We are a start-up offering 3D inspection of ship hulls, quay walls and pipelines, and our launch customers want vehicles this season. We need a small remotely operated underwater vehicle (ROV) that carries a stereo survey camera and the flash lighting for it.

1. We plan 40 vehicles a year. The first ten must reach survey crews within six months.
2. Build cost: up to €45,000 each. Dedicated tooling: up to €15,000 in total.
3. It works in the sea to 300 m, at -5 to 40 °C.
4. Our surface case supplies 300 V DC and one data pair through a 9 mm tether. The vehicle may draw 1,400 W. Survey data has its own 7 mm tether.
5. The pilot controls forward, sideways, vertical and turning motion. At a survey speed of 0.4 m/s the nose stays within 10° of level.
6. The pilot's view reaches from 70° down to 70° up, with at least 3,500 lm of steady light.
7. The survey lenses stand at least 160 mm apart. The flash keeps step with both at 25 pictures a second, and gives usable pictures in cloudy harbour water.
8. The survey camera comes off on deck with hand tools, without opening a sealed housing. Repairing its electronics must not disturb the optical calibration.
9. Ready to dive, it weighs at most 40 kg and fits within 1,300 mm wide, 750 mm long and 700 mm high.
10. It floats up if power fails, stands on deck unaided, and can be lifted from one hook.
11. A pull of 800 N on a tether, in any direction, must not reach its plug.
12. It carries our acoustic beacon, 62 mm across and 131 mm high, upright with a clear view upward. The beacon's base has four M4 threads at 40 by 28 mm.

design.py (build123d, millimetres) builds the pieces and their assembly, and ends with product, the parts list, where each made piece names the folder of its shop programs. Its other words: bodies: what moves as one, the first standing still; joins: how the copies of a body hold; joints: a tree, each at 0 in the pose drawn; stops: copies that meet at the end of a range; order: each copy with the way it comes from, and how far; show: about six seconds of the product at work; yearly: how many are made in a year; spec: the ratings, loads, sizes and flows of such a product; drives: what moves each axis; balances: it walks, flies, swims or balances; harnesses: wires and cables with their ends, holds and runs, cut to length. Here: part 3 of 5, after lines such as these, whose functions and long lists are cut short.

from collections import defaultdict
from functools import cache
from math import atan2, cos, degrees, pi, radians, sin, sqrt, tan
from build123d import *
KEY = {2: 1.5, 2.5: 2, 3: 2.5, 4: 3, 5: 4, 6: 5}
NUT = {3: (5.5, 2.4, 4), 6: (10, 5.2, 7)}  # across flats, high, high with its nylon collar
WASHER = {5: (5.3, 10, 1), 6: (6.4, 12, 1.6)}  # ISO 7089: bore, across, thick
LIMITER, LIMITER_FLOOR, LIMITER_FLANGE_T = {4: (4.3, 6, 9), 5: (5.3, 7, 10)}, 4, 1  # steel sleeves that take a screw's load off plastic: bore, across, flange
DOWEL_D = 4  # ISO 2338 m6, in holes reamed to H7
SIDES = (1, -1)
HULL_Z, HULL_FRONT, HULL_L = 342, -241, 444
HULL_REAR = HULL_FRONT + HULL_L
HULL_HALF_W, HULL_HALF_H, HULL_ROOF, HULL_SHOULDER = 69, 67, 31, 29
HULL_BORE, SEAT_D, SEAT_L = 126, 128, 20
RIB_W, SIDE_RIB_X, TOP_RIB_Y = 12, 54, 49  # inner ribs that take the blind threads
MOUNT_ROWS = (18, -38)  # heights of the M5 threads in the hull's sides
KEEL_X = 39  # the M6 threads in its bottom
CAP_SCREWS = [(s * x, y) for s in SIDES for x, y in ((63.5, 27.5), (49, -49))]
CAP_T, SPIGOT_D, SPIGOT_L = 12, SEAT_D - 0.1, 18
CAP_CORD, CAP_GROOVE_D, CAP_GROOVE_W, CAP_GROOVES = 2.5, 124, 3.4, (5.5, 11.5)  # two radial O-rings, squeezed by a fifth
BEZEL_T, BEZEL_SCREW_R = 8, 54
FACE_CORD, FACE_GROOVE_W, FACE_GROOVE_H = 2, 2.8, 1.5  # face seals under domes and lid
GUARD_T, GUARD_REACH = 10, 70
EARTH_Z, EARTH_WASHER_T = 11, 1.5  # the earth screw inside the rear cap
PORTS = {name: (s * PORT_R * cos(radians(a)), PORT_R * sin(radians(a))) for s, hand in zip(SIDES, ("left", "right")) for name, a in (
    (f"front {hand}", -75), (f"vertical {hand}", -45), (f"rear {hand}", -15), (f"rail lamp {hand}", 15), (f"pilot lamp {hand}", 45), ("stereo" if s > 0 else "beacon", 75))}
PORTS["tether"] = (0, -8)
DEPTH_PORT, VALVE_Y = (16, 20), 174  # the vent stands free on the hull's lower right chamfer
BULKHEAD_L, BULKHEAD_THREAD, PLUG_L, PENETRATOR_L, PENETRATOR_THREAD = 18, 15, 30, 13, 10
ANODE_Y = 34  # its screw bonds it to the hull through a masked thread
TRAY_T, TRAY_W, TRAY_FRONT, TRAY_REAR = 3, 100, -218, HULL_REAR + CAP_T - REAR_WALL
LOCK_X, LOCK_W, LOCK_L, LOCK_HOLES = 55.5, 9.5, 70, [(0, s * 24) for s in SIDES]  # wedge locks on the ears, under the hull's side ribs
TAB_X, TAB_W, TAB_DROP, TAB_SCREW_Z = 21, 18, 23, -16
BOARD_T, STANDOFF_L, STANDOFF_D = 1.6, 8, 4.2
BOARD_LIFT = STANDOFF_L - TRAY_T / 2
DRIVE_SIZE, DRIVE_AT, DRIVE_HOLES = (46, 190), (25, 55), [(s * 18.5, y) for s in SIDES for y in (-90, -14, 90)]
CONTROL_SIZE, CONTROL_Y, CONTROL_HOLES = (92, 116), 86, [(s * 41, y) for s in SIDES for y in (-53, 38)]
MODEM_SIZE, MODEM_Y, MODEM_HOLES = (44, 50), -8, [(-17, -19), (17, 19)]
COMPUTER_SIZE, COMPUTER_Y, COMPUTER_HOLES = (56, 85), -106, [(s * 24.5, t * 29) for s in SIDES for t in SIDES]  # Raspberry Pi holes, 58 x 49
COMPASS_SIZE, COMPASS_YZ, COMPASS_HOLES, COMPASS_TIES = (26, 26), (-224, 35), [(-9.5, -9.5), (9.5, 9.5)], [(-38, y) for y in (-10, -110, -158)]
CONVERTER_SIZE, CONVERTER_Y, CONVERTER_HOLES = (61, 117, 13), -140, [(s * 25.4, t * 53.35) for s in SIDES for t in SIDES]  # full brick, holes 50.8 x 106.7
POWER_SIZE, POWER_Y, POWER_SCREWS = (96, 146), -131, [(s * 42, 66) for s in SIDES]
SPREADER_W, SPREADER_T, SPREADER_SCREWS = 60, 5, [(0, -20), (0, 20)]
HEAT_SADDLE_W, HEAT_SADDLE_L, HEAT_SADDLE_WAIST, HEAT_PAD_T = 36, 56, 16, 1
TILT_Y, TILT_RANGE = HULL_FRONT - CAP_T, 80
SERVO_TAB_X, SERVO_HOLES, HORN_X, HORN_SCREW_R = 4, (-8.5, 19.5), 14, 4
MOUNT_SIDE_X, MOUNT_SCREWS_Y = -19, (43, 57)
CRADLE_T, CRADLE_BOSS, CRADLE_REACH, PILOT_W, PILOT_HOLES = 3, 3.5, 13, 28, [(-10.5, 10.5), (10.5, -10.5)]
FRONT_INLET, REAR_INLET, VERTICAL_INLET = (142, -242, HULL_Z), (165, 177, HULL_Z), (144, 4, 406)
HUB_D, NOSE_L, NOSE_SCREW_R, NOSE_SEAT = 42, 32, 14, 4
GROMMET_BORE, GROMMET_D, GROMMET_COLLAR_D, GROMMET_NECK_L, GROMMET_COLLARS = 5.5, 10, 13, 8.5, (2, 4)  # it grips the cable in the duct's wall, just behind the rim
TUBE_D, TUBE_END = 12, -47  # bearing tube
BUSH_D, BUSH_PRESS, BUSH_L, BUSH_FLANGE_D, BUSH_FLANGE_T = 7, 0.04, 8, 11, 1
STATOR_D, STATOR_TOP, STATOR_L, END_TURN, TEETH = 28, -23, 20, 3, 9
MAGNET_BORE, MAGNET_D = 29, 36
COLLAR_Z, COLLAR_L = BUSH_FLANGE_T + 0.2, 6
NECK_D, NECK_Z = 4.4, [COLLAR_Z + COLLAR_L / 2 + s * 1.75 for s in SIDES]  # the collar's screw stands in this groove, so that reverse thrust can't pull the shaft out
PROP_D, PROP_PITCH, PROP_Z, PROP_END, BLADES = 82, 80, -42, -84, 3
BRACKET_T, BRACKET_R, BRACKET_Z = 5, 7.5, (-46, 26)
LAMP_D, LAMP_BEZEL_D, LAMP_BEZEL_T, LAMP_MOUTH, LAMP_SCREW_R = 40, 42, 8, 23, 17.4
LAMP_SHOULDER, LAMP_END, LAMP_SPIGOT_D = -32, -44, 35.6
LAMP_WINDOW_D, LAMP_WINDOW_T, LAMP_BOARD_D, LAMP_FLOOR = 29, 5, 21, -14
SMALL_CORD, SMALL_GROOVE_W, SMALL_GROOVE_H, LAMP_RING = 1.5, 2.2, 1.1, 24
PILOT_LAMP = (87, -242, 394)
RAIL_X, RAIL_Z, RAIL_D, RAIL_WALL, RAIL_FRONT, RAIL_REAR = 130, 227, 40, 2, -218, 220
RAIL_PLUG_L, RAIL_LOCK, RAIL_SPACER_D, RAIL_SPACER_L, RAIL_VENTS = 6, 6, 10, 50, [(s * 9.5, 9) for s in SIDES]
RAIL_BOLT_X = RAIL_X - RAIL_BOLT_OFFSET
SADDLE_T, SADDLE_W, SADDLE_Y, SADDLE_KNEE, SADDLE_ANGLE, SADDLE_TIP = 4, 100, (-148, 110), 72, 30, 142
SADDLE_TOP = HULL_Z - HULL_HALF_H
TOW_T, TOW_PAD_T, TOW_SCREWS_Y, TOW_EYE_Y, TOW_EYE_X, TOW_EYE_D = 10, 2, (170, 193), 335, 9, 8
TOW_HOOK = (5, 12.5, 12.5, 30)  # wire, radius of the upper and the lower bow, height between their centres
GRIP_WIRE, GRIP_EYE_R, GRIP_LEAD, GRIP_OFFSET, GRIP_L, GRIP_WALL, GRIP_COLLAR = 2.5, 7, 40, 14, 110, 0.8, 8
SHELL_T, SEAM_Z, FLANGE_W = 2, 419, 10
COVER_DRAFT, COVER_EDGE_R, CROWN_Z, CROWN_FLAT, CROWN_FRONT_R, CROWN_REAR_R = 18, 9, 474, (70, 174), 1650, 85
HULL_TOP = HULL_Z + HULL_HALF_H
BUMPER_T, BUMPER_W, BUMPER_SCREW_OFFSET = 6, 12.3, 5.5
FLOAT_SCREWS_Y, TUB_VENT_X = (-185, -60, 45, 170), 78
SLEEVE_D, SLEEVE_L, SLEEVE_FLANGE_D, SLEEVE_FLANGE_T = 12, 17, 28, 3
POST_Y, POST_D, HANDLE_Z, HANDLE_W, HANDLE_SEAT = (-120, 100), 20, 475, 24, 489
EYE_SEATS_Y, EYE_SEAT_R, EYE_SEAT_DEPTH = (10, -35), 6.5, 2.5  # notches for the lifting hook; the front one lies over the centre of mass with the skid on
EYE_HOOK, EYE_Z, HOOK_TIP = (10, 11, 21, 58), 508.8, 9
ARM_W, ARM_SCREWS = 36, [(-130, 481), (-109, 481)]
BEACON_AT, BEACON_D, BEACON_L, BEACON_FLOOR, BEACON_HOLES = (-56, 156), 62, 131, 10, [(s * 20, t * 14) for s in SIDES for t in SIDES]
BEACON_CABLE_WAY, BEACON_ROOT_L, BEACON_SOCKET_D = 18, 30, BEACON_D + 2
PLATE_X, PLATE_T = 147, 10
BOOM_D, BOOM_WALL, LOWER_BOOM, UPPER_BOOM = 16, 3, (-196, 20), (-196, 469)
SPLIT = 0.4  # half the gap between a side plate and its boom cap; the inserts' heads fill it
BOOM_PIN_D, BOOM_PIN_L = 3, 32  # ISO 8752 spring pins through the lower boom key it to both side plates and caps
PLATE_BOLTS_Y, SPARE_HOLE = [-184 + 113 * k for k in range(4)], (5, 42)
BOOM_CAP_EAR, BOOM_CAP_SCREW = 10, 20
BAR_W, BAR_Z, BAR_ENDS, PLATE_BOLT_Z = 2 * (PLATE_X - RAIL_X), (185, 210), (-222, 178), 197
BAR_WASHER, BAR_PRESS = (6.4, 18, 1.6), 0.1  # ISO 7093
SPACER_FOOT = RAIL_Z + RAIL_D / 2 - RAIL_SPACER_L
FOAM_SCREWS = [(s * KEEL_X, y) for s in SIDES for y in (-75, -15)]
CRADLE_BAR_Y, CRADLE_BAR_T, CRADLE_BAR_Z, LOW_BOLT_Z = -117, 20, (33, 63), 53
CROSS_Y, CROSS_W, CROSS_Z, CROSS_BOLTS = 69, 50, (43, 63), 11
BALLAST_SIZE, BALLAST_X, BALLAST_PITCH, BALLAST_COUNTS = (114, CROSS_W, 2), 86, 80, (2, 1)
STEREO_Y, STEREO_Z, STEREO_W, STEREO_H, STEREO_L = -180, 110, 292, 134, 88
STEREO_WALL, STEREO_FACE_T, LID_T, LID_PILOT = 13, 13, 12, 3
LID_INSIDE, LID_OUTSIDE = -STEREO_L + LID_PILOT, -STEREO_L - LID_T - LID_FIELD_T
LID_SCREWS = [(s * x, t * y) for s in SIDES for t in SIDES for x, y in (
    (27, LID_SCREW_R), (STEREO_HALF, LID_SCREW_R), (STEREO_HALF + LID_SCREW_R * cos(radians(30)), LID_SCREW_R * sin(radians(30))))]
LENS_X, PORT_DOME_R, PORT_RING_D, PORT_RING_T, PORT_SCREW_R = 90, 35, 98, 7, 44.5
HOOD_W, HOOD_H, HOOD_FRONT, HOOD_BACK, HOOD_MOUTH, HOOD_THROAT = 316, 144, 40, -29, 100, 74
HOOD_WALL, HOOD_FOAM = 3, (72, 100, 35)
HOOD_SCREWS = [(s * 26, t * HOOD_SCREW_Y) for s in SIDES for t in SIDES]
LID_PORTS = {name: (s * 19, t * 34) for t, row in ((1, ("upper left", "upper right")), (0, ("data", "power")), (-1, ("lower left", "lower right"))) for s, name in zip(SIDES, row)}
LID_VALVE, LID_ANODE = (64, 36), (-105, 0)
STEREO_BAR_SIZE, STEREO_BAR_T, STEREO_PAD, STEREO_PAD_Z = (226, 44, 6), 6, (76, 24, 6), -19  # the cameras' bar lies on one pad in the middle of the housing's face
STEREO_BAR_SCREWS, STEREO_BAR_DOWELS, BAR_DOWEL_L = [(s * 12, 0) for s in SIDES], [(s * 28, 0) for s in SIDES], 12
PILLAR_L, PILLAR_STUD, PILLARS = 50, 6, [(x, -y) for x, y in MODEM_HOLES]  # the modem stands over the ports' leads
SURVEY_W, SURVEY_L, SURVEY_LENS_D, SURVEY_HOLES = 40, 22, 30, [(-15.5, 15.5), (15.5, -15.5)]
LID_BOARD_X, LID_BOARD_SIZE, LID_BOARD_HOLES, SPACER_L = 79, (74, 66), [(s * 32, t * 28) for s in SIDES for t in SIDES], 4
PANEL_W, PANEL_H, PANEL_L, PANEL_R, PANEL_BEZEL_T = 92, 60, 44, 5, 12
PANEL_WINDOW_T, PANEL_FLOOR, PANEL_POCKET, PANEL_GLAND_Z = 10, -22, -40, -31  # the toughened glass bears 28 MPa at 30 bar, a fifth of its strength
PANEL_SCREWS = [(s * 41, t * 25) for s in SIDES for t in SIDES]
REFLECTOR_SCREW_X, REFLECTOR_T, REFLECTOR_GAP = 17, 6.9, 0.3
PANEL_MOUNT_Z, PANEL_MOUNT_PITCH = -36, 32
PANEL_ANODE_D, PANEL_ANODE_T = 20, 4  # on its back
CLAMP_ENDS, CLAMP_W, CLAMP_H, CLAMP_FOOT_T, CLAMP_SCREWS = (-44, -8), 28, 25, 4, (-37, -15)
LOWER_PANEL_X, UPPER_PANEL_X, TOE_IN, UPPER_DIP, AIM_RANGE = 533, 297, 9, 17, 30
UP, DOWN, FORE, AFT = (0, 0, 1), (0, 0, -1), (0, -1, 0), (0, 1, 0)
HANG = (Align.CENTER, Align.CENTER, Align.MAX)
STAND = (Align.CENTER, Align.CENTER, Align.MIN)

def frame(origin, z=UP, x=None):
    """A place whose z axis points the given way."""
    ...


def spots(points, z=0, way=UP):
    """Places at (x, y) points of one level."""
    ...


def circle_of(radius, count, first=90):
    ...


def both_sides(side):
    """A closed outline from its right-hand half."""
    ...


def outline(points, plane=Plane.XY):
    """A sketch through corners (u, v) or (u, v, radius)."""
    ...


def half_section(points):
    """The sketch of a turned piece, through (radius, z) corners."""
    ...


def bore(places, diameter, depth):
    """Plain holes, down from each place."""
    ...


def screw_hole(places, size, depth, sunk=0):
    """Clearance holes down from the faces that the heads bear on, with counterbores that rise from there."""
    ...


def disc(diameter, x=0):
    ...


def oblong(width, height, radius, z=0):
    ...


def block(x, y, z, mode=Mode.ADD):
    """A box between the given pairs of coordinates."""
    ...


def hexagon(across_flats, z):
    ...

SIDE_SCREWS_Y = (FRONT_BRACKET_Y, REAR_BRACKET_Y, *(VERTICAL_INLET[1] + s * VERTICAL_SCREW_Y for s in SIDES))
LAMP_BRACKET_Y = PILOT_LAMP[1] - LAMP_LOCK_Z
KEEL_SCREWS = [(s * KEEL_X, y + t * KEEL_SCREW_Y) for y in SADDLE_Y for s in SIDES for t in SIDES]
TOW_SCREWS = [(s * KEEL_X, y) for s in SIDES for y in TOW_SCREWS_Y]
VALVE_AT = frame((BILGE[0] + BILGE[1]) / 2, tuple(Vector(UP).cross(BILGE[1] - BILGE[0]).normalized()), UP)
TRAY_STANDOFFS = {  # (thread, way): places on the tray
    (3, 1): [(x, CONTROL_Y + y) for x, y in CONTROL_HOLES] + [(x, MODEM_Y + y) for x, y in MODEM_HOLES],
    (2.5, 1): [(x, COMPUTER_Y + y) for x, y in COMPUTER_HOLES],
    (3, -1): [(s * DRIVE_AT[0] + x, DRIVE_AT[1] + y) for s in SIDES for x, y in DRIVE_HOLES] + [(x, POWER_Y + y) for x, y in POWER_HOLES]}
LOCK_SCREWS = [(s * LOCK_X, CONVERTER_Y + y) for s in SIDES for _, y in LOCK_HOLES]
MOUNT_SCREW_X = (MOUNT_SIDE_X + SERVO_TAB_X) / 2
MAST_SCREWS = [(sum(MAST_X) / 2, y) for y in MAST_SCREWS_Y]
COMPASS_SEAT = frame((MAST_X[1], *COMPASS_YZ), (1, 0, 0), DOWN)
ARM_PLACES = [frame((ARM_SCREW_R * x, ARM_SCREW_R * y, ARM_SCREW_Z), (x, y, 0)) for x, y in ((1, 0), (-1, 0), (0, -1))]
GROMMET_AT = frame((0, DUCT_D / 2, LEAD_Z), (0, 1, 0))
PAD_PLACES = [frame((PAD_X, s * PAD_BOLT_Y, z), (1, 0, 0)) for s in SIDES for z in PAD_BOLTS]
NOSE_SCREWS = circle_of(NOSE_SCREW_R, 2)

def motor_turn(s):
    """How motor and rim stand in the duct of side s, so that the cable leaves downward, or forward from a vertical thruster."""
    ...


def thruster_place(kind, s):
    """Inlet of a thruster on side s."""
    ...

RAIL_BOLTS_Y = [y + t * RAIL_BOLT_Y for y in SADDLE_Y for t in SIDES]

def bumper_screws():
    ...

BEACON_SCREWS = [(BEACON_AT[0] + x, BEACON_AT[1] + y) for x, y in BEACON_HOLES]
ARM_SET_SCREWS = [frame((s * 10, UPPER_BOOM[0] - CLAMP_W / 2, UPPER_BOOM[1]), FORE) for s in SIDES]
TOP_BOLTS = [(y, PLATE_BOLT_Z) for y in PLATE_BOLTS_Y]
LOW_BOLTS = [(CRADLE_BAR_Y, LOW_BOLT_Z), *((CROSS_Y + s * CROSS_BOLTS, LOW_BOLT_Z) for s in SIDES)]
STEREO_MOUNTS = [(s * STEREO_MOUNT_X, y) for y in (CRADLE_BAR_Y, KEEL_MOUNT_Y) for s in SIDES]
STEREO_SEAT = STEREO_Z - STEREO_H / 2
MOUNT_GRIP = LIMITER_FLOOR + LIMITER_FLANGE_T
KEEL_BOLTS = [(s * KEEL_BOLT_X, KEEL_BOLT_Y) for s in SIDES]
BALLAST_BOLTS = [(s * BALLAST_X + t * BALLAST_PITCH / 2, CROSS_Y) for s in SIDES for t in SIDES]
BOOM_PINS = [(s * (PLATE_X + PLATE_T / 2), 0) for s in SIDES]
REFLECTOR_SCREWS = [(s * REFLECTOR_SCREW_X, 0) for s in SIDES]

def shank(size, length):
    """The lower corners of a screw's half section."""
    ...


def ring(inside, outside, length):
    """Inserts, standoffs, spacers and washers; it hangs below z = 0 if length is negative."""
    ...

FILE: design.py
def wedge_lock():
    """As tightened: its screw, at the front end, has pushed the middle wedge up."""
    top = MOUNT_ROWS[0] - RIB_W / 2 - TRAY_T / 2
    with BuildPart() as lock:
        extrude(outline(both_sides([(LOCK_L / 2, 0), (LOCK_L / 2, LOCK_W - 1), (LOCK_L / 2 - 4, LOCK_W), (LOCK_L / 4 + 1, LOCK_W), (LOCK_L / 4, top)]), Plane.YZ), amount=LOCK_W / 2, both=True)
        bore(spots(LOCK_HOLES, 0, DOWN), 3, 4)
        extrude(frame((0, -LOCK_L / 2, LOCK_W / 2 + 1), FORE) * hexagon(KEY[3], 0), amount=-2, mode=Mode.SUBTRACT)
    return lock.part


def tube_plug():
    head, stem = BOOM_D / 2 - 0.2, BOOM_D / 2 - BOOM_WALL + 0.1
    with BuildPart() as plug:
        revolve(half_section([(0, 2), (head, 2, 1.5), (head, 0), (stem, 0), (stem, -3.5), (stem - 0.5, -4.5), (0, -4.5)]), Axis.Z)
    return plug.part


def dowel_pin(length):
    with BuildPart() as pin:
        extrude(disc(DOWEL_D), amount=length)
        chamfer(pin.edges().filter_by(GeomType.CIRCLE), 0.4)
    return pin.part


def spring_pin():
    """As it sits in its hole."""
    with BuildPart() as pin:
        Cylinder(BOOM_PIN_D / 2, BOOM_PIN_L)
        chamfer(pin.edges().filter_by(GeomType.CIRCLE), 0.3)
        Cylinder(0.3 * BOOM_PIN_D, BOOM_PIN_L, mode=Mode.SUBTRACT)
        block((-0.1, 0.1), (0, BOOM_PIN_D), (-BOOM_PIN_L, BOOM_PIN_L), Mode.SUBTRACT)
    return pin.part


def cable_grommet():
    """Its outer collar stands on z = 0. The slit by which it goes onto the cable is shut, and not drawn"""
    inside, neck, collar = (d / 2 for d in (GROMMET_BORE, GROMMET_D, GROMMET_COLLAR_D))
    low, high = -GROMMET_NECK_L - GROMMET_COLLARS[0], GROMMET_COLLARS[1]
    with BuildPart() as grommet:
        revolve(half_section([(inside, low), (collar, low, 1), (collar, -GROMMET_NECK_L), (neck, -GROMMET_NECK_L), (neck, 0), (collar, 0), (collar, high, 2.5), (inside, high)]), Axis.Z)
    return grommet.part


def o_ring(inside, cord):
    with BuildPart() as seal:
        Torus((inside + cord) / 2, cord / 2)
    return seal.part


def laid_o_ring(middle, cord):
    """An O-ring as it lies in a groove that isn't round."""
    path = middle.faces()[0].outer_wire()
    with BuildPart() as seal:
        with BuildSketch(Plane(path @ 0, z_dir=path % 0)):
            Circle(cord / 2)
        sweep(path=path)
    return seal.part


def port_fitting(thread, across_flats, body_d, high):
    """A connector, penetrator, sensor or valve with an M10 thread under its hexagon."""
    with BuildPart() as fitting:
        revolve(half_section([*shank(10, thread), (5, 0), (body_d / 2, 0), (body_d / 2, high - 1), (body_d / 2 - 1, high), (0, high)]), Axis.Z)
        extrude(hexagon(across_flats, 0), amount=6)
    return fitting.part


def cable_plug():
    """Its locking sleeve reaches back over the connector."""
    with BuildPart() as plug:
        revolve(half_section([(0, 0), (6, 0), (6, -9), (8.5, -9), (8.5, 8), (7, 9), (7, 18), (5, PLUG_L), (0, PLUG_L)]), Axis.Z)
    return plug.part


def stator():
    with BuildPart() as iron:
        with BuildSketch(Plane.XY.offset(STATOR_TOP)):
            Circle(STATOR_D / 2)
            with PolarLocations(STATOR_D / 2, TEETH):
                Rectangle(3, 2, mode=Mode.SUBTRACT)
        extrude(amount=-STATOR_L)
        with Locations((0, 0, STATOR_TOP + END_TURN)):  # the windings in their epoxy
            Cylinder(STATOR_D / 2 - 1, STATOR_L + 2 * END_TURN, align=HANG)
        bore(spots([(0, 0)]), TUBE_D + 0.05, -TUBE_END)
    return iron.part


def magnet_ring():
    with BuildPart() as magnets, Locations((0, 0, STATOR_TOP)):
        add(ring(MAGNET_BORE, MAGNET_D, -STATOR_L))
    return magnets.part


def flanged_bush():
    r = (BUSH_D + BUSH_PRESS) / 2
    with BuildPart() as bush:
        revolve(half_section([(2.52, -BUSH_L), (r, -BUSH_L), (r, 0), (BUSH_FLANGE_D / 2, 0), (BUSH_FLANGE_D / 2, BUSH_FLANGE_T), (2.52, BUSH_FLANGE_T)]), Axis.Z)
    return bush.part


def shaft_collar():
    with BuildPart() as collar:
        add(ring(5, 10, COLLAR_L))
        bore([frame((5, 0, COLLAR_L / 2), (1, 0, 0))], 3, 5)
    return collar.part


def servo_case():
    with BuildPart() as case:
        block((-14, 9), (-6, 17), (-6, 6))
        block((SERVO_TAB_X, SERVO_TAB_X + 2), (SERVO_HOLES[0] - 2.3, SERVO_HOLES[1] + 2.3), (-4, 4))
        bore([frame((SERVO_TAB_X + 2, y, 0), (1, 0, 0)) for y in SERVO_HOLES], 2.4, 2)
        bore([frame((9, 0, 0), (1, 0, 0))], 5.05, 6)
    return case.part


def servo_horn():
    """Along z, from its outer face at 0."""
    with BuildPart() as horn:
        revolve(half_section([(0, 0), (6, 0), (6, -3.5), (2.5, -3.5), (2.5, 3.05 - HORN_X), (0, 3.05 - HORN_X)]), Axis.Z)
        bore(spots(circle_of(HORN_SCREW_R, 2)), 2, 3.5)
    return horn.part


SOCKET_H = 4.3
MODEM_SOCKETS = {"line": (-8, 20), "supply": (-14, 6), "net": (-5, -20)}
COMPUTER_SOCKETS = {"net": (-5, 38), "link": (12, 38), "camera": (16, -38)}
STEREO_SOCKETS = {"net": (-28, 10), "supply": (-28, -12), "left": (-12, 26), "right": (-12, -26), "leak": (14, -26)}
COMPASS_SOCKETS = {"link": (-4, 9)}


def module(size, holes, screw, sockets, chip):
    """A bought board with its heat sink and its upright JST GH sockets."""
    with BuildPart() as unit:
        extrude(oblong(*size, 3), amount=BOARD_T)
        bore(spots(holes, BOARD_T), screw + 0.3, BOARD_T)
        with Locations((chip[3], 0, BOARD_T)):
            Box(*chip[:3], align=STAND)
        for name, spot in sockets.items():
            with Locations((*spot, BOARD_T)):
                Box(22 if name in ("left", "right") else 11, 4.3, SOCKET_H, align=STAND)
    return unit.part


def pilot_camera():
    with BuildPart() as camera:
        extrude(oblong(PILOT_W, PILOT_W, 2), amount=3)
        bore(spots(PILOT_HOLES, 3), 2.4, 3)
        revolve(half_section([(0, 3), (8.5, 3), (8.5, 9), (6, 9), (6, 13), (7.5, 13), (7.5, 19), (5.5, 19), (5, 18), (0, 18)]), Axis.Z)
        block((9.5, PILOT_W / 2), (-3.5, 3.5), (3, 6))
    return camera.part


def survey_camera():
    """Its face lies at z = 0, with the C-mount lens in front."""
    r = SURVEY_LENS_D / 2
    with BuildPart() as camera:
        extrude(oblong(SURVEY_W, SURVEY_W, 3), amount=-SURVEY_L)
        revolve(half_section([(0, 0), (r, 0), (r, 20), (r - 1, 20), (r - 1, 24), (r, 24), (r, 38), (r - 2, 38), (r - 5, 35), (0, 36)]), Axis.Z)
        bore(spots(SURVEY_HOLES), 3, 7)
    return camera.part


def converter():
    """Its pins, which are soldered through the power board, are not drawn"""
    with BuildPart() as brick:
        extrude(oblong(*CONVERTER_SIZE[:2], 3), amount=-CONVERTER_SIZE[2])
        screw_hole(spots(CONVERTER_HOLES), 3, CONVERTER_SIZE[2])
    return brick.part


def pillar():
    with BuildPart() as body:
        extrude(hexagon(NUT[3][0], 0), amount=PILLAR_L)
        Cylinder(1.5, PILLAR_STUD, align=HANG)
        bore(spots([(0, 0)], PILLAR_L), 3, 10)
    return body.part


def beacon():
    r = BEACON_D / 2
    with BuildPart() as unit:
        revolve(half_section([(0, 0), (r, 0), (r, 80), (r - 1, 80), (r - 1, 82), (r, 82), (r, 108), (r - 3, 110), (r - 3, BEACON_L, 4), (0, BEACON_L)]), Axis.Z)
        bore(spots(BEACON_HOLES, 0, DOWN), 4, 10)
    return unit.part


def anode():
    with BuildPart() as zinc:
        extrude(oblong(17, 50, 6), amount=10)
        screw_hole(spots([(0, 0)], 4), 6, 4, sunk=6)
    return zinc.part


def heat_pad():
    """It slides in unloaded; then the wedge locks press it on the hull's bore."""
    with BuildPart() as pad:
        with BuildSketch():
            Circle(HULL_BORE / 2)
            Circle(HULL_BORE / 2 - HEAT_PAD_T, mode=Mode.SUBTRACT)
            Rectangle(HEAT_SADDLE_W - 4, HULL_BORE, align=(Align.CENTER, Align.MAX), mode=Mode.INTERSECT)
        extrude(amount=HEAT_SADDLE_L / 2, both=True)
    return pad.part


def lid_pad():
    """As squeezed under the stereo computer."""
    with BuildPart() as pad:
        Box(50, 40, SPACER_L, align=HANG)
    return pad.part


# ======================================================================== Places and order of assembly
PLACES = defaultdict(list)  # piece: the place of each copy
ORDER, JOINS, BODIES, JOINTS, STOPS, DRIVES = [], [], {"vehicle": []}, [], [], []
HANDS = dict(zip(SIDES, ("left", "right")))


def point(place, x=0, y=0, z=0):
    return [round(v, 3) for v in (place * Pos(x, y, z)).position]


def way(place, x=0, y=0, z=1):
    return [round(v, 5) for v in (place * Pos(x, y, z)).position - place.position]


def put(steps, piece, places, source=None, travel=40):
    """Adds copies at their places; they come from source, or along their own z axis. Gives their names."""
    names = []
    for place in places if isinstance(places, list) else [places]:
        PLACES[piece].append(place)
        names.append(f"{piece}-{len(PLACES[piece])}")
        step = {"put": names[-1:], "from": list(source or way(place)), "travel": travel}
        if len(names) > 1 and steps[-1]["from"] == step["from"]:
            steps[-1]["put"].append(names[-1])
        else:
            steps.append(step)
    return names if isinstance(places, list) else names[0]


def screws(steps, piece, base, places):
    return put(steps, piece, [base * p for p in places], travel=float(piece.rpartition("x")[2]) + 4)


def inserts(steps, size, host, places):
    """Knurled, and set hot"""
    JOINS.extend([name, host, "press"] for name in put(steps, f"Insert M{size}", places, travel=20))


def port_kind(name):
    """Motors, 36 V loads and signals have plugs with different pins and keys, so that none fits a socket that would harm it."""
    if name in ("beacon", "data"):
        return "Signal connector", "Signal plug", "M12 4"
    if name.split()[0] in ("front", "vertical", "rear"):
        return "Thruster connector", "Thruster plug", "M12 power 3"
    return ("Tether connector", "Tether plug", "M12 power 5") if name == "tether" else ("Bulkhead connector", "Cable plug", "M12 power 2")


def group(steps, name, inner, source, travel):
    steps += [{"group": name, "steps": inner}, {"put": ["@" + name], "from": list(source), "travel": travel}]


# ---- Rear cap, tray and pilot camera
AXIS = Pos(0, 0, HULL_Z)
NOSE_END, TAIL_END = frame((0, HULL_FRONT, HULL_Z), FORE), frame((0, HULL_REAR, HULL_Z), AFT, (-1, 0, 0))
TILT = Pos(0, TILT_Y, HULL_Z)
put(ORDER, "Rear cap", TAIL_END)
for z in CAP_GROOVES:
    put(ORDER, "Cap O-ring", TAIL_END * Pos(0, 0, -z), FORE)
PORT_AT = {name: frame((x, HULL_REAR + CAP_T, HULL_Z + z), AFT) for name, (x, z) in PORTS.items()}
BULKHEAD = {name: put(ORDER, port_kind(name)[0], place) for name, place in PORT_AT.items()}
put(ORDER, "Depth sensor", TAIL_END * Pos(*DEPTH_PORT, CAP_T))
EARTH_AT = AXIS * frame((0, TRAY_REAR, EARTH_Z), FORE)
put(ORDER, "Earth lock washer", EARTH_AT)
put(ORDER, "Earth screw", EARTH_AT * Pos(0, 0, EARTH_WASHER_T))
steps = []
put(steps, "Tray", AXIS)
for (size, s), places in TRAY_STANDOFFS.items():
    JOINS += [[n, "Tray-1", "press"] for n in put(steps, f"Standoff M{size}", [AXIS * p for p in spots(places, -s * TRAY_T / 2, (0, 0, s))], (0, 0, -s), 12)]  # self-clinching, with a serrated collar
put(steps, "Wedge lock", [AXIS * Pos(s * LOCK_X, CONVERTER_Y, TRAY_T / 2) for s in SIDES])

screws(steps, "Screw M3x6", AXIS, spots(LOCK_SCREWS, -TRAY_T / 2, DOWN))
group(ORDER, "tray", steps, FORE, 40)
screws(ORDER, "Screw M4x10", AXIS, [frame((s * TAB_X, TRAY_REAR - TRAY_T, TAB_SCREW_Z), FORE) for s in SIDES])
MODEM_AT, COMPUTER_AT = (AXIS * Pos(0, y, BOARD_LIFT) for y in (MODEM_Y, COMPUTER_Y))
DRIVE_BOARD_AT = {s: AXIS * frame((s * DRIVE_AT[0], DRIVE_AT[1], -BOARD_LIFT), DOWN, (-1, 0, 0)) for s in SIDES}
CONTROL_AT = AXIS * Pos(0, CONTROL_Y, BOARD_LIFT)
for piece, place, holes, screw in [*(("Drive board", p, DRIVE_HOLES, "M3x6") for p in DRIVE_BOARD_AT.values()), ("Control board", CONTROL_AT, CONTROL_HOLES, "M3x6"),
                                   ("Tether modem", MODEM_AT, MODEM_HOLES, "M3x6"), ("Pilot computer", COMPUTER_AT, COMPUTER_HOLES, "M2.5x6")]:
    put(ORDER, piece, place, travel=20)
    screws(ORDER, "Screw " + screw, place, spots(holes, BOARD_T))
steps = []
put(steps, "Servo mount", TILT)
MOUNT_SCREWS = [(MOUNT_SCREW_X, y) for y in MOUNT_SCREWS_Y]
JOINS += [[n, "Servo mount-1", "press"] for n in put(steps, "Insert M3", [TILT * p for p in spots(MOUNT_SCREWS, TRAY_T / 2, DOWN)])]  # knurled, and set hot
HORN_AT, PILOT_AT = TILT * frame((HORN_X, 0, 0), (1, 0, 0)), TILT * frame((0, -CRADLE_REACH - CRADLE_T, 0), FORE)
put(steps, "Tilt servo", TILT, (1, 0, 0))
steps[-1]["put"].append(put([], "Tilt servo horn", HORN_AT))
screws(steps, "Tapping screw 2.2x9.5", TILT, [frame((SERVO_TAB_X + 2, y, 0), (1, 0, 0)) for y in SERVO_HOLES])
BODIES["pilot camera"] = ["Tilt servo horn-1", put(steps, "Camera cradle", TILT, FORE), *screws(steps, "Screw M2x6", HORN_AT, spots(circle_of(HORN_SCREW_R, 2), CRADLE_T)),
                          put(steps, "Pilot camera", PILOT_AT), *screws(steps, "Tapping screw 2.2x9.5", PILOT_AT, spots(PILOT_HOLES, 3))]
JOINS.append([put(steps, "Tilt pin", TILT * frame((MOUNT_SIDE_X + 4.3, 0, 0), (-1, 0, 0))), "Servo mount-1", "glue"])
group(ORDER, "pilot camera", steps, UP, 40)
screws(ORDER, "Screw M3x10", TILT, spots(MOUNT_SCREWS, -TRAY_T / 2, DOWN))
JOINTS.append({"name": "camera tilt", "type": "hinge", "on": "vehicle", "moves": "pilot camera", "at": point(TILT), "axis": [1, 0, 0], "range": [-TILT_RANGE, TILT_RANGE]})
DRIVES.append({"joint": "camera tilt", "by": ["Tilt servo-1", "Tilt servo horn-1"], "rated": 0.1, "peak": 0.3, "speed": 60})
steps, COMPASS_AT = [], AXIS * COMPASS_SEAT
mast = put(steps, "Compass mast", AXIS)
seats = [AXIS * p for p in spots(MAST_SCREWS, TRAY_T / 2, DOWN)] + [COMPASS_AT * p for p in spots(COMPASS_HOLES)]
JOINS += [[n, mast, "press"] for n in put(steps, "Insert M3", seats)]  # knurled, and set hot
put(steps, "Compass", COMPASS_AT, travel=20)
screws(steps, "Screw M3x6", COMPASS_AT, spots(COMPASS_HOLES, BOARD_T))
group(ORDER, "compass", steps, UP, 40)
screws(ORDER, "Screw M3x10", AXIS, spots(MAST_SCREWS, -TRAY_T / 2, DOWN))
POWER_AT, CONVERTER_AT = AXIS * frame((0, POWER_Y, -BOARD_LIFT), DOWN, (-1, 0, 0)), AXIS * Pos(0, CONVERTER_Y, -BOARD_LIFT - BOARD_T)
steps = []
JOINS.append([put(steps, "Power board", POWER_AT), put(steps, "Bus converter", CONVERTER_AT, DOWN), "solder"])
group(ORDER, "power stage", steps, DOWN, 30)
screws(ORDER, "Screw M3x6", POWER_AT, spots(POWER_SCREWS, BOARD_T))
steps, SPREADER_AT, HEAT_AT = [], CONVERTER_AT * Pos(0, 0, -CONVERTER_SIZE[2]), frame((0, CONVERTER_Y, HULL_Z), FORE)
put(steps, "Heat saddle", HEAT_AT)
put(steps, "Heat spreader", SPREADER_AT)
screws(steps, "Countersunk screw M3x16", SPREADER_AT, spots(SPREADER_SCREWS, -0.2))
JOINS.append([put(steps, "Heat pad", HEAT_AT, DOWN), "Heat saddle-1", "glue"])  # by its own adhesive face
group(ORDER, "heat path", steps, DOWN, 40)
screws(ORDER, "Screw M3x25", SPREADER_AT, spots(CONVERTER_HOLES, -SPREADER_T, DOWN))
TRAY_DONE = ORDER[-1]["put"][0]

# ---- Hull, front cap and dome
put(ORDER, "Hull", NOSE_END, travel=HULL_L + 60)  # then the wedge locks are tightened through its open front
put(ORDER, "Relief valve", NOSE_END * VALVE_AT)
steps = []
put(steps, "Front cap", NOSE_END)
for z in CAP_GROOVES:
    put(steps, "Cap O-ring", NOSE_END * Pos(0, 0, -z), AFT)
put(steps, "Dome O-ring", NOSE_END * Pos(0, 0, CAP_T - FACE_GROOVE_H + FACE_CORD / 2))
put(steps, "Pilot dome", NOSE_END * Pos(0, 0, CAP_T))
put(steps, "Dome bezel", NOSE_END * Pos(0, 0, CAP_T), travel=50)
screws(steps, "Screw M4x10", NOSE_END, spots(circle_of(BEZEL_SCREW_R, 6), CAP_T + 4))
group(ORDER, "front cap", steps, FORE, 80)
put(ORDER, "Washer M5", [NOSE_END * p for p in spots(CAP_SCREWS, CAP_T + BEZEL_T)])
screws(ORDER, "Button screw M5x30", NOSE_END, spots(CAP_SCREWS, CAP_T + BEZEL_T + WASHER[5][2]))
screws(ORDER, "Screw M5x20", TAIL_END, spots(CAP_SCREWS, CAP_T))
for s in SIDES:
    put(ORDER, "Dome guard", frame((s * (HULL_HALF_W + GUARD_T / 2) + GUARD_T / 2, HULL_FRONT, HULL_Z), (-1, 0, 0), FORE), (s, 0, 0))
    screws(ORDER, "Button screw M4x16", NOSE_END, [frame((s * (HULL_HALF_W + GUARD_T), row, CAP_T / 2), (s, 0, 0)) for row in MOUNT_ROWS])
ANODE_AT = frame((-KEEL_X, ANODE_Y, SADDLE_TOP), DOWN)
put(ORDER, "Anode", ANODE_AT)
screws(ORDER, "Screw with thread lock M6x12", ANODE_AT, [Pos(0, 0, 4)])
put(ORDER, "Saddle", [Pos(0, y, SADDLE_TOP) for y in SADDLE_Y], DOWN)
screws(ORDER, "Screw with thread lock M6x12", Pos(), spots(KEEL_SCREWS, SADDLE_TOP - SADDLE_T, DOWN))
for piece in ("Tow pad", "Tow arm"):
    put(ORDER, piece, Pos(0, 0, SADDLE_TOP - TOW_PAD_T), DOWN)
screws(ORDER, "Screw with thread lock M6x20", Pos(), spots(TOW_SCREWS, SADDLE_TOP - TOW_PAD_T - TOW_T, DOWN))

# ---- Lamps and rails
LAMPS = {}


def fit_lamp(outer, name, place):
    steps = []
    gland_at = place * frame((0, 0, LAMP_END), DOWN)
    leds = put(steps, "Lamp board", place * Pos(0, 0, LAMP_FLOOR))  # with its tails soldered on; they are potted in the penetrator afterward
    body, gland = put(steps, "Lamp body", place, AFT), put(steps, "Penetrator", gland_at)
    JOINS.append([leds, body, "glue"])  # thermally conductive adhesive
    put(steps, "Lamp O-ring", place * Pos(0, 0, -LAMP_BEZEL_T - SMALL_GROOVE_H + SMALL_CORD / 2))
    put(steps, "Lamp window", place * Pos(0, 0, -LAMP_BEZEL_T))
    put(steps, "Lamp bezel", place)
    screws(steps, "Screw M2.5x10", place, spots(circle_of(LAMP_SCREW_R, 6), -2.5))  # their thread lock fills the threads, and keeps the water off the bare metal
    group(outer, name, steps, FORE, 100)
    LAMPS[name] = place, leds, gland, gland_at


for s, hand in HANDS.items():
    x, y, z = PILOT_LAMP
    put(ORDER, "Lamp bracket", frame((s * x, LAMP_BRACKET_Y, z), (0, -s, 0), (s, 0, 0)), (s, 0, 0))
    screws(ORDER, "Screw M5x12", AXIS, [frame((s * (HULL_HALF_W + BRACKET_T), LAMP_BRACKET_Y, MOUNT_ROWS[0]), (s, 0, 0))])
    fit_lamp(ORDER, f"pilot lamp {hand}", frame((s * x, y, z), FORE, DOWN))
    screws(ORDER, "Button screw with thread lock M4x8", Pos(), [frame((s * x, LAMP_BRACKET_Y, z - LAMP_BEZEL_D / 2), DOWN)])
    steps, rail = [], Pos(s * RAIL_X, 0, RAIL_Z)
    put(steps, "Rail", rail * Rot(0, 90 - 90 * s, 0), UP)
    fit_lamp(steps, f"rail lamp {hand}", rail * frame((0, RAIL_FRONT + LAMP_SHOULDER, 0), FORE, UP))  # pressure-tested with its cable, whose plug is drawn through the rail ahead of it
    put(steps, "Rail plug", rail * frame((0, RAIL_REAR, 0), AFT, (-1, 0, 0)))
    for size, y in (("M4x8", RAIL_FRONT + RAIL_LOCK), ("M4x10", RAIL_REAR - RAIL_LOCK)):
        screws(steps, "Button screw with thread lock " + size, rail, spots([(0, y)], RAIL_D / 2))
    bar = put(steps, "Rail bar" if s > 0 else "Right rail bar", Pos(s * RAIL_X, 0, 0), DOWN)
    inserts(steps, 6, bar, [frame((s * PLATE_X, y, PLATE_BOLT_Z), (s, 0, 0)) for y in PLATE_BOLTS_Y])
    bolts = [(s * RAIL_BOLT_X, y) for y in RAIL_BOLTS_Y]
    JOINS += [[n, bar, "press"] for n in put(steps, "Rail spacer", spots(bolts, SPACER_FOOT), travel=60)]
    group(ORDER, f"rail {hand}", steps, DOWN, 40)
    screws(ORDER, "Screw M6x65", Pos(), spots(bolts, RAIL_Z + RAIL_D / 2 + SADDLE_T))
    put(ORDER, "Large washer M6", spots(bolts, SPACER_FOOT, DOWN))
    put(ORDER, "Lock nut M6", spots(bolts, SPACER_FOOT - BAR_WASHER[2], DOWN))
put(ORDER, "Foam block", Pos(), DOWN, 110)
put(ORDER, "Foam sleeve", spots(FOAM_SCREWS, SADDLE_TOP, DOWN), travel=110)
screws(ORDER, "Screw M5x30", Pos(), spots(FOAM_SCREWS, SADDLE_TOP - SLEEVE_L - SLEEVE_FLANGE_T, DOWN))

# ---- Stereo camera: the optics are built into the housing, and stay calibrated when the lid comes off with the electronics
STEREO = frame((0, STEREO_Y, STEREO_Z), FORE)
stereo = []
housing = put(stereo, "Stereo housing", STEREO)
JOINS += [[n, housing, "press"] for n in put(stereo, "Bar dowel", [STEREO * p for p in spots(STEREO_BAR_DOWELS, STEREO_PAD_Z - STEREO_BAR_T + BAR_DOWEL_L, DOWN)], travel=90)]
for s in SIDES:
    port = STEREO * Pos(s * LENS_X, 0, 0)
    put(stereo, "Port O-ring", port * Pos(0, 0, FACE_CORD / 2 - FACE_GROOVE_H))
    put(stereo, "Port dome", port)
    put(stereo, "Port ring", port)
    screws(stereo, "Screw M3x10", port, spots(circle_of(PORT_SCREW_R, 6), 4))
steps, BAR_AT = [], STEREO * Pos(0, 0, STEREO_PAD_Z - STEREO_BAR_T)
put(steps, "Stereo bar", BAR_AT)
for s in SIDES:
    put(steps, "Survey camera", BAR_AT * Pos(s * LENS_X, 0, 0), AFT, 50)
    screws(steps, "Screw M3x10", BAR_AT * Pos(s * LENS_X, 0, 0), spots(SURVEY_HOLES, 5))
group(stereo, "stereo pair", steps, AFT, 120)
screws(stereo, "Screw with thread lock M4x16", BAR_AT, spots(STEREO_BAR_SCREWS, 0, DOWN))
put(stereo, "Lid O-ring", STEREO * Pos(0, 0, FACE_GROOVE_H - FACE_CORD / 2 - STEREO_L), AFT)
steps = []
put(steps, "Stereo lid", STEREO * Pos(0, 0, -STEREO_L))
for name, (x, z) in LID_PORTS.items():
    PORT_AT[name] = frame((x, STEREO_Y - LID_OUTSIDE, STEREO_Z + z), AFT)
    BULKHEAD[name] = put(steps, port_kind(name)[0], PORT_AT[name])
valve_at, anode_at = (STEREO * p for p in spots([LID_VALVE, LID_ANODE], LID_OUTSIDE, DOWN))
put(steps, "Relief valve", valve_at)
put(steps, "Anode", anode_at)
screws(steps, "Screw with thread lock M6x12", anode_at, [Pos(0, 0, 4)])
STROBE_AT, STEREO_COMPUTER_AT = (STEREO * Pos(s * LID_BOARD_X, 0, LID_INSIDE + SPACER_L) for s in (-1, 1))
JOINS.append([put(steps, "Lid pad", STEREO_COMPUTER_AT), "Stereo lid-1", "glue"])  # by its own adhesive face
for piece, place in (("Strobe board", STROBE_AT), ("Stereo computer", STEREO_COMPUTER_AT)):
    put(steps, "Spacer", [place * p for p in spots(LID_BOARD_HOLES, -SPACER_L)])
    put(steps, piece, place)
    screws(steps, "Screw M3x10", place, spots(LID_BOARD_HOLES, BOARD_T))
LID_DONE = put(steps, "Pillar", [STEREO * p for p in spots(PILLARS, LID_INSIDE)])[0]
SURVEY_MODEM_AT = STEREO * frame((0, 0, LID_INSIDE + PILLAR_L + BOARD_T), DOWN)
put(steps, "Tether modem", SURVEY_MODEM_AT, FORE)
screws(steps, "Screw M3x6", SURVEY_MODEM_AT, spots(MODEM_HOLES, 0, DOWN))
group(stereo, "stereo lid", steps, AFT, 70)
screws(stereo, "Screw M4x20", STEREO, spots(LID_SCREWS, -STEREO_L - LID_T, DOWN))
steps = []
JOINS.append([put(steps, "Hood", STEREO), put(steps, "Hood foam", STEREO * Pos(0, 0, HOOD_FRONT - HOOD_WALL), AFT, 70), "glue"])
group(stereo, "hood", steps, FORE, 70)
screws(stereo, "Screw M4x45", STEREO, spots(HOOD_SCREWS, HOOD_FRONT - 4))

# ---- Skid; it hangs on the side plates' eight upper screws alone, and the camera on four screws from below
skid = []
group(skid, "stereo camera", stereo, UP, 40)
cradle = put(skid, "Cradle bar", frame((0, CRADLE_BAR_Y, STEREO_Z), FORE), DOWN)
inserts(skid, 6, cradle, [frame((s * PLATE_X, CRADLE_BAR_Y, LOW_BOLT_Z), (s, 0, 0)) for s in SIDES])
put(skid, "Keel", Pos(0, 0, STEREO_SEAT), DOWN)
put(skid, "Flanged sleeve M5", spots(STEREO_MOUNTS, STEREO_SEAT - MOUNT_GRIP, DOWN))
screws(skid, "Screw M5x12", Pos(), spots(STEREO_MOUNTS, STEREO_SEAT - MOUNT_GRIP, DOWN))
put(skid, "Cross member", Pos())
put(skid, "Flanged sleeve M5", spots(KEEL_BOLTS, STEREO_SEAT - MOUNT_GRIP, DOWN))
screws(skid, "Screw M5x12", Pos(), spots(KEEL_BOLTS, STEREO_SEAT - MOUNT_GRIP, DOWN))
for s, count in zip(SIDES, BALLAST_COUNTS):
    for k in range(1, count + 1):
        put(skid, "Trim weight", Pos(s * BALLAST_X, CROSS_Y, CROSS_Z[0] - k * BALLAST_SIZE[2]), DOWN)
    screws(skid, "Button screw M6x20", Pos(), spots([(x, y) for x, y in BALLAST_BOLTS if s * x > 0], CROSS_Z[0] - count * BALLAST_SIZE[2], DOWN))


def bolt_plate(steps, s, holes):
    seats = [frame((s * (PLATE_X + PLATE_T), y, z), (s, 0, 0)) for y, z in holes]
    put(steps, "Washer M6", seats)
    screws(steps, "Button screw M6x25", Pos(), [seat * Pos(0, 0, WASHER[6][2]) for seat in seats])


for s in SIDES:
    plate = put(skid, "Side plate", frame((s * (PLATE_X + PLATE_T / 2) - PLATE_T / 2, 0, 0), (1, 0, 0)), (s, 0, 0))
    seats = spots([(s * (PLATE_X + PLATE_T / 2), LOWER_BOOM[0] + t * BOOM_CAP_SCREW) for t in SIDES], LOWER_BOOM[1] + SPLIT, DOWN)
    JOINS += [[n, plate, "press"] for n in put(skid, "Headed insert M4", seats, travel=20)]  # knurled, and set hot
    bolt_plate(skid, s, LOW_BOLTS)
group(ORDER, "skid", skid, DOWN, 100)
for s in SIDES:
    bolt_plate(ORDER, s, TOP_BOLTS)

# ---- Thrusters; the two of a pair turn opposite ways, so that their torques cancel
THRUSTERS = {}


def fit_thruster(kind, s):
    name, duct_at, steps, rotor = f"{kind} {HANDS[s]}", thruster_place(kind, s), [], []
    place = duct_at * motor_turn(s)
    ahead, astern = way(place), way(place, z=-1)
    base = put(steps, "Motor base", place)
    JOINS.extend([bush, base, "press"] for bush in put(steps, "Sleeve bearing", [place, place * frame((0, 0, TUBE_END), DOWN)]))
    coils = put(steps, "Thruster stator", place, astern)
    can, shaft, magnets = put(rotor, "Rotor can", place), put(rotor, "Rotor shaft", place, astern, 70), put(rotor, "Thruster magnets", place, ahead, 60)
    JOINS.extend([[coils, base, "glue"], [shaft, can, "press"], [magnets, can, "glue"]])
    group(steps, f"rotor {name}", rotor, astern, 70)
    turning = [can, shaft, magnets, put(steps, "Shaft collar", place * Pos(0, 0, COLLAR_Z)),
               *screws(steps, "Set screw with thread lock M3x3", place, [frame((NECK_D / 2 + 3, 0, COLLAR_Z + COLLAR_L / 2), (1, 0, 0))])]
    put(steps, "Nose cone", place)
    screws(steps, "Screw M3x10", place, spots(NOSE_SCREWS, NOSE_SEAT))
    hand = s * (-1 if kind == "rear" else 1)
    turning += [put(steps, "Right-hand propeller" if hand > 0 else "Left-hand propeller", place, astern, 80), put(steps, "Propeller nut with thread lock", place * frame((0, 0, PROP_END), DOWN))]
    inserts(steps, 4, put(steps, "Duct" if s > 0 else "Right duct", duct_at, astern, 100), [duct_at * p for p in PAD_PLACES])
    grommet = put(steps, "Cable grommet", place * GROMMET_AT, ahead)
    put(steps, "Duct rim", place, travel=60)
    screws(steps, "Duct screw M3x16", place, ARM_PLACES)
    screws_y = {"front": SIDE_SCREWS_Y[:1], "rear": SIDE_SCREWS_Y[1:2], "vertical": SIDE_SCREWS_Y[2:]}[kind]
    on_duct = [duct_at * p * Pos(0, 0, BRACKET_T) for p in PAD_PLACES]
    on_hull = [AXIS * frame((s * (HULL_HALF_W + BRACKET_T), y, row), (s, 0, 0)) for y in screws_y for row in MOUNT_ROWS]
    if kind == "vertical":
        put(steps, "Vertical mount", frame((s * HULL_HALF_W, VERTICAL_INLET[1], HULL_Z), (s, 0, 0), (0, s, 0)), (-s, 0, 0))
        put(steps, "Flanged sleeve M4", on_duct, travel=25)
        put(steps, "Flanged sleeve M5", on_hull, travel=25)
    else:
        put(steps, f"{kind.title()} bracket", AXIS if s > 0 else AXIS * Pos(0, 0, sum(BRACKET_Z)) * Rot(0, 180, 0), way(duct_at, 1, 0, 0))
    screws(steps, "Screw with thread lock M4x12", Pos(), on_duct)
    group(ORDER, f"thruster {name}", steps, (s, 0, 0), 60)
    screws(ORDER, "Screw M5x12", Pos(), on_hull)
    BODIES[f"{name} rotor"] = turning
    JOINTS.append({"name": f"{name} propeller", "type": "hinge", "on": "vehicle", "moves": f"{name} rotor", "at": point(place, z=TUBE_END / 2), "axis": way(place, z=hand)})
    DRIVES.append({"joint": f"{name} propeller", "by": [coils, magnets], "rated": 0.45, "peak": 0.8, "speed": 6 * 3600})
    THRUSTERS[name] = place, coils, base, grommet


for s in SIDES:
    for kind in ("front", "rear", "vertical"):
        fit_thruster(kind, s)

# ---- Float, beacon and handle
put(ORDER, "Float tub", Pos(), travel=70)
put(ORDER, "Float core", Pos(), travel=50)
put(ORDER, "Foam sleeve", spots([(0, y) for y in FLOAT_SCREWS_Y], HULL_TOP + SHELL_T), travel=60)
screws(ORDER, "Screw M5x30", Pos(), spots([(0, y) for y in FLOAT_SCREWS_Y], HULL_TOP + SHELL_T + SLEEVE_L + SLEEVE_FLANGE_T))
steps = []
put(steps, "Float cover", Pos())
put(steps, "Beacon foot", Pos(*BEACON_AT, CROWN_Z))
put(steps, "Beacon", Pos(*BEACON_AT, CROWN_Z + BEACON_FLOOR))
put(steps, "Beacon root", Pos(*BEACON_AT, CROWN_Z - SHELL_T), DOWN)
screws(steps, "Screw M4x50", Pos(), spots(BEACON_SCREWS, CROWN_Z - SHELL_T - BEACON_ROOT_L, DOWN))
group(ORDER, "cover", steps, UP, 60)
put(ORDER, "Front bumper", Pos(), travel=60)
put(ORDER, "Rear bumper", Pos(), travel=60)
END_SCREWS = [(x, y) for x, y in bumper_screws() if abs(y) > HULL_REAR and abs(x) < RAIL_X]  # their nuts slide in first
for source in (FORE, AFT):
    put(ORDER, "Lock nut M3", spots([(x, y) for x, y in END_SCREWS if y * source[1] > 0], SEAM_Z - SHELL_T, DOWN), source)
screws(ORDER, "Button screw M3x16", Pos(), spots(bumper_screws(), SEAM_Z + SHELL_T + BUMPER_T))
for spot in spots([p for p in bumper_screws() if p not in END_SCREWS], SEAM_Z - SHELL_T, DOWN):
    put(ORDER, "Lock nut M3", spot, travel=12)
put(ORDER, "Handle post", spots([(0, y) for y in POST_Y], HULL_TOP), travel=70)
steps = []
put(steps, "Handle", Pos())
put(steps, "Boom arm", Pos(), FORE, 50)
screws(steps, "Screw M4x10", Pos(), [frame((s * (HANDLE_W / 2 + 4), y, z), (s, 0, 0)) for s in SIDES for y, z in ARM_SCREWS])
group(ORDER, "handle", steps, UP, 40)
screws(ORDER, "Screw M6x90", Pos(), spots([(0, y) for y in POST_Y], HANDLE_SEAT))


def hook_in(piece, place, host, *moves, **words):
    """Hooks a piece into its host; the moves lead out again."""
    name = put([], piece, place)
    ORDER.append({"put": [name], "path": [list(move) for move in moves], **words})
    JOINS.append([name, host, "linked"])
    return name


EYE_AT = Pos(0, EYE_SEATS_Y[0], EYE_Z)
hook_in("Lifting hook", EYE_AT, "Handle-1", (0, 0, -4), (35, 0, 0), (0, 0, 60), turn={"at": point(EYE_AT), "axis": list(FORE), "angle": 90})

# ---- Booms and strobe panels
put(ORDER, "Upper boom", Pos(0, *UPPER_BOOM) * Rot(UPPER_DIP, 0, 0), (1, 0, 0), UPPER_PANEL_X + ARM_W)
screws(ORDER, "Set screw M5x6", Pos(), ARM_SET_SCREWS)
steps = []
put(steps, "Lower boom", Pos(0, *LOWER_BOOM))
JOINS += [[n, "Lower boom-1", "press"] for n in put(steps, "Boom pin", [Pos(0, *LOWER_BOOM) * p for p in spots(BOOM_PINS)])]
group(ORDER, "lower boom", steps, DOWN, 40)
for k, s in enumerate(SIDES, 1):
    place = frame((s * (PLATE_X + PLATE_T / 2) - PLATE_T / 2, *LOWER_BOOM), (1, 0, 0))
    put(ORDER, "Boom cap", place, DOWN)
    seats = [place * frame((t * BOOM_CAP_SCREW, -SPLIT - BOOM_CAP_EAR - LIMITER_FLANGE_T, PLATE_T / 2), (0, -1, 0)) for t in SIDES]
    put(ORDER, "Long flanged sleeve M4", seats)
    screws(ORDER, "Screw M4x20", Pos(), seats)
PANELS = {}


def fit_panel(level, s):
    """The lower panels stand on their boom and toe in; the upper ones hang from theirs and look down."""
    name, steps, lower = f"{level} {HANDS[s]}", [], level == "lower"
    up = 1 if lower else -1
    pivot = Pos(s * LOWER_PANEL_X, *LOWER_BOOM) if lower else Pos(s * UPPER_PANEL_X, *UPPER_BOOM) * Rot(UPPER_DIP, 0, 0)
    toed, seat = pivot * Rot(0, 0, -s * TOE_IN * lower), frame((0, 0, 0), (0, 0, up), (s, 0, 0))
    clamp_at, place = pivot * seat, toed * frame((0, PANEL_MOUNT_Z, up * (CLAMP_H + PANEL_H) / 2), FORE, (s, 0, 0))
    gland_at = place * frame((-PANEL_W / 2, 0, PANEL_GLAND_Z), (-1, 0, 0))
    leds = put(steps, "Panel board", place * Pos(0, 0, PANEL_FLOOR))
    body, gland = put(steps, "Panel body", place, way(place, z=-1)), put(steps, "Penetrator", gland_at)
    anode_at = place * frame((*REFLECTOR_SCREWS[0], -PANEL_L), DOWN)
    face, backing = (place * Pos(0, 0, -PANEL_BEZEL_T - gap) for gap in (0, REFLECTOR_GAP))
    copies = [body, gland, leds, put(steps, "Reflector", backing), *screws(steps, "Countersunk screw M3x16", backing, spots(REFLECTOR_SCREWS)),
              put(steps, "Panel O-ring", face * Pos(0, 0, SMALL_CORD / 2 - SMALL_GROOVE_H)), put(steps, "Panel window", face), put(steps, "Panel bezel", place),
              put(steps, "Panel anode", anode_at), *screws(steps, "Screw M4x10", anode_at, [Pos(0, 0, PANEL_ANODE_T)]),
              *screws(steps, "Screw M3x35", place, spots(PANEL_SCREWS, 5 - PANEL_L, DOWN)), put(steps, "Panel clamp", clamp_at, way(clamp_at, z=-1)),
              *screws(steps, "Screw M4x10", toed * seat, spots([(0, 0), (PANEL_MOUNT_PITCH, 0)], CLAMP_H / 2 - CLAMP_FOOT_T, DOWN))]
    tube = f"{level.title()} boom-1"
    JOINS.append([put(ORDER, "Boom plug", pivot * frame((s * CLAMP_ENDS[1], 0, 0), (s, 0, 0)), travel=10), tube, "press"])  # its stem has barbs
    group(ORDER, f"panel {name}", steps, (s, 0, 0), 60)
    lock, guide = (put(ORDER, screw, pivot * frame((s * x, -CLAMP_W / 2, 0), FORE), travel=12) for screw, x in zip(("Set screw M5x6", "Guide screw"), CLAMP_SCREWS))
    BODIES[f"{name} panel"] = [*copies, lock, guide]
    STOPS.extend({"joint": f"{name} panel aim", "at": t * AIM_RANGE, "between": [guide, tube]} for t in SIDES)
    JOINTS.append({"name": f"{name} panel aim", "type": "hinge", "on": "vehicle", "moves": f"{name} panel", "at": point(clamp_at, sum(CLAMP_ENDS) / 2), "axis": [1, 0, 0],
                   "range": [-AIM_RANGE, AIM_RANGE], "holds_by": [lock, tube]})
    PANELS[name] = place, leds, gland, gland_at


for s in SIDES:
    for level in ("lower", "upper"):
        fit_panel(level, s)
PLUG = {name: put(ORDER, port_kind(name)[1], place * Pos(0, 0, BULKHEAD_L), travel=15) for name, place in PORT_AT.items()}
wire, bow, _, high = TOW_HOOK
GRIPS = {}
for s, piece in zip(SIDES[::-1], ("Tether grip", "Survey tether grip")):
    centre = Pos(s * TOW_EYE_X, TOW_EYE_Y + bow, SADDLE_TOP - TOW_PAD_T - TOW_T / 2 - high)
    hook_at, eye = centre * Rot(0, 0, 90), centre * Pos(0, 0, (wire + GRIP_WIRE) / 2 - bow - GRIP_EYE_R) * Rot(0, 0, 90 - 90 * s)
    hook = hook_in("Tow hook", hook_at, "Tow arm-1", (0, 0, high / 2), (0, 30, 0))
    grip = hook_in(piece, eye, hook, (0, 0, HOOK_TIP + 2), (s * 20, 0, 0), (0, 200, 0), turn={"at": point(centre), "axis": [-1, 0, 0], "angle": 90})
    GRIPS[piece] = {"by": grip, "at": point(eye, GRIP_OFFSET, 0, -GRIP_EYE_R - GRIP_LEAD - GRIP_COLLAR / 2), "along": list(DOWN)}


# ======================================================================== Wiring
# Rails:   300 V 5 A    surface case (stop switch, fuse, insulation monitor; it makes up the tether's drop) -> tether -> power board (6.3 A fuse) -> bus converter
#          36 V 40 A    power board -> two drive boards (25 A fuse each, 8 A a channel), control board (8 A) -> stereo camera (4 A), two pairs of lamps (1.5 A each)
#          12 V         control board -> modem; a short-proof supply of its own -> beacon;  5 V 3 A -> pilot computer, pilot camera, tilt servo;  3.3 V -> sensors
# Data:    each computer -> its own modem -> one pair of its tether; the stereo computer's trigger -> strobe board -> both survey cameras and the flash
# Earth:   the tether's fifth core -> its own screw in the rear cap -> hull, through the cap's screws, whose seats and threads are masked from the anodising
# Motors:  front, vertical and rear thruster, 5.6 A and 10 A at the peak: J3, J4 and J5 of their side's drive board -> bulkhead -> side loom
#          tilt servo: control board J7
# Sensors: depth J6, leak probe J12, compass J13 and beacon J5 on the control board; pilot camera on the pilot computer; survey cameras and a second leak probe on the stereo computer
# Lights:  lamps J3 and J4 on the control board; panels J3 to J6 on the strobe board
FREE_LENGTHS = {  # of each harness's stretches, in turn
    "Phases front left": [205], "Phases vertical left": [150], "Phases rear left": [110], "Bus left": [54], "Throttles left": [110], "Lamp leads left": [60, 50, 42],
    "Phases front right": [210], "Phases vertical right": [150], "Phases rear right": [95], "Bus right": [54], "Throttles right": [100], "Lamp leads right": [65, 47, 42],
    "Tether leads": [375, 240, 70], "Control feed": [180], "Stereo feed": [115], "Beacon leads": [90], "Depth leads": [75], "Compass leads": [90, 105, 50, 100],
    "Leak probe": [115], "Modem feed": [55], "Ethernet": [60], "Computer link": [125], "Servo lead": [47, 97, 105, 65], "Pilot video": [90, 70],
    "Flash leads upper left": [105], "Flash leads upper right": [70], "Flash leads lower right": [70], "Flash leads lower left": [105], "Strobe feed": [100],
    "Vision feed": [135], "Stereo leak probe": [40], "Survey line": [65], "Vision data": [75], "Survey modem feed": [105], "Camera triggers": [100, 265],
    "Survey video left": [120], "Survey video right": [200], "Tails pilot lamp left": [22], "Tails rail lamp left": [22], "Tails pilot lamp right": [22],
    "Tails rail lamp right": [22], "Tails lower left": [17], "Tails upper left": [17], "Tails lower right": [17], "Tails upper right": [17],
    "Side loom left": [15, 15, 15, 40, 40, 40, 150, 165, 290, 46, 115, 290, 240, 110, 130, 130, 125, 95, 120, 110, 108, 130, 175, 198, 370], "Rail lamp cable left": [432, 150, 150],
    "Lower panel cable left": [212, 240, 220], "Side loom right": [15, 15, 15, 40, 40, 40, 150, 165, 290, 46, 115, 290, 240, 110, 130, 130, 125, 95, 120, 110, 108, 130, 175],
    "Rail lamp cable right": [432, 150, 150], "Lower panel cable right": [212, 240, 220], "Beacon cable": [310], "Tether": [255, 164], "Survey tether": [250, 325, 320, 164],
}
HARNESSES = []
GLAND_OUT, GLAND_IN = Pos(0, 0, PENETRATOR_L), frame((0, 0, -PENETRATOR_THREAD), DOWN)


def harness(name, ends, runs, holds=None, cover=None, **words):
    """Puts its free length behind each end or hold that a run goes on from."""
    lengths, laid = iter(FREE_LENGTHS.get(name, ())), []
    for run in runs:
        via = [item for stop in run[:-1] for item in ((stop, next(lengths, 0)) if isinstance(stop, str) else (list(stop),))] + run[-1:]
        laid.append({"via": via, "cover": cover} if cover else via)
    HARNESSES.append({"name": name, "ends": ends, "holds": holds or {}, "runs": laid, **words})


def lead(copy, place, by="lead"):
    return {"on": copy, "by": by, "at": point(place), "out": way(place), "row": way(place, 1, 0, 0)}


def header(copy, ref, **words):
    return {"board": copy, "ref": ref, "keyed": "label", **words}


def socket(copy, place, spot, pins):
    return {**lead(copy, place * Pos(*spot, BOARD_T + SOCKET_H), f"JST GH {pins}"), "keyed": "label"}


def inboard(port):
    return lead(BULKHEAD[port], PORT_AT[port] * frame((0, 0, -BULKHEAD_THREAD), DOWN))

def outboard(port, **words):
    return {**lead(BULKHEAD[port], PORT_AT[port] * Pos(0, 0, BULKHEAD_L + PLUG_L), port_kind(port)[2]), "drawn": PLUG[port], "keyed": "numbered sleeve", **words}


def spliced(port):
    """A plug that is moulded on once its cable is threaded."""
    return outboard(port, fitted_in_place=True)


def tie(copy, at, along=AFT):
    return {"tie": copy, "at": list(at), "along": list(along)}


def wires(start, end, size, amps, *cores, first=(1, 1)):
    """Wires from pin to pin in turn; a core is its net and its colour."""
    return [[core.split()[0], f"{start}.{first[0] + k}", f"{end}.{first[1] + k}", f"{size} {core.split()[1]} silicone", amps] for k, core in enumerate(cores)]


def cable(start, end, mm2, amps, *cores, first=1, **words):
    return {"kind": f"{len(cores)}x{mm2} PUR cable", "from": start, "to": end, **words,
            "cores": [[core.split()[0], str(k), str(k), core.split()[1], amps] for k, core in enumerate(cores, first)]}
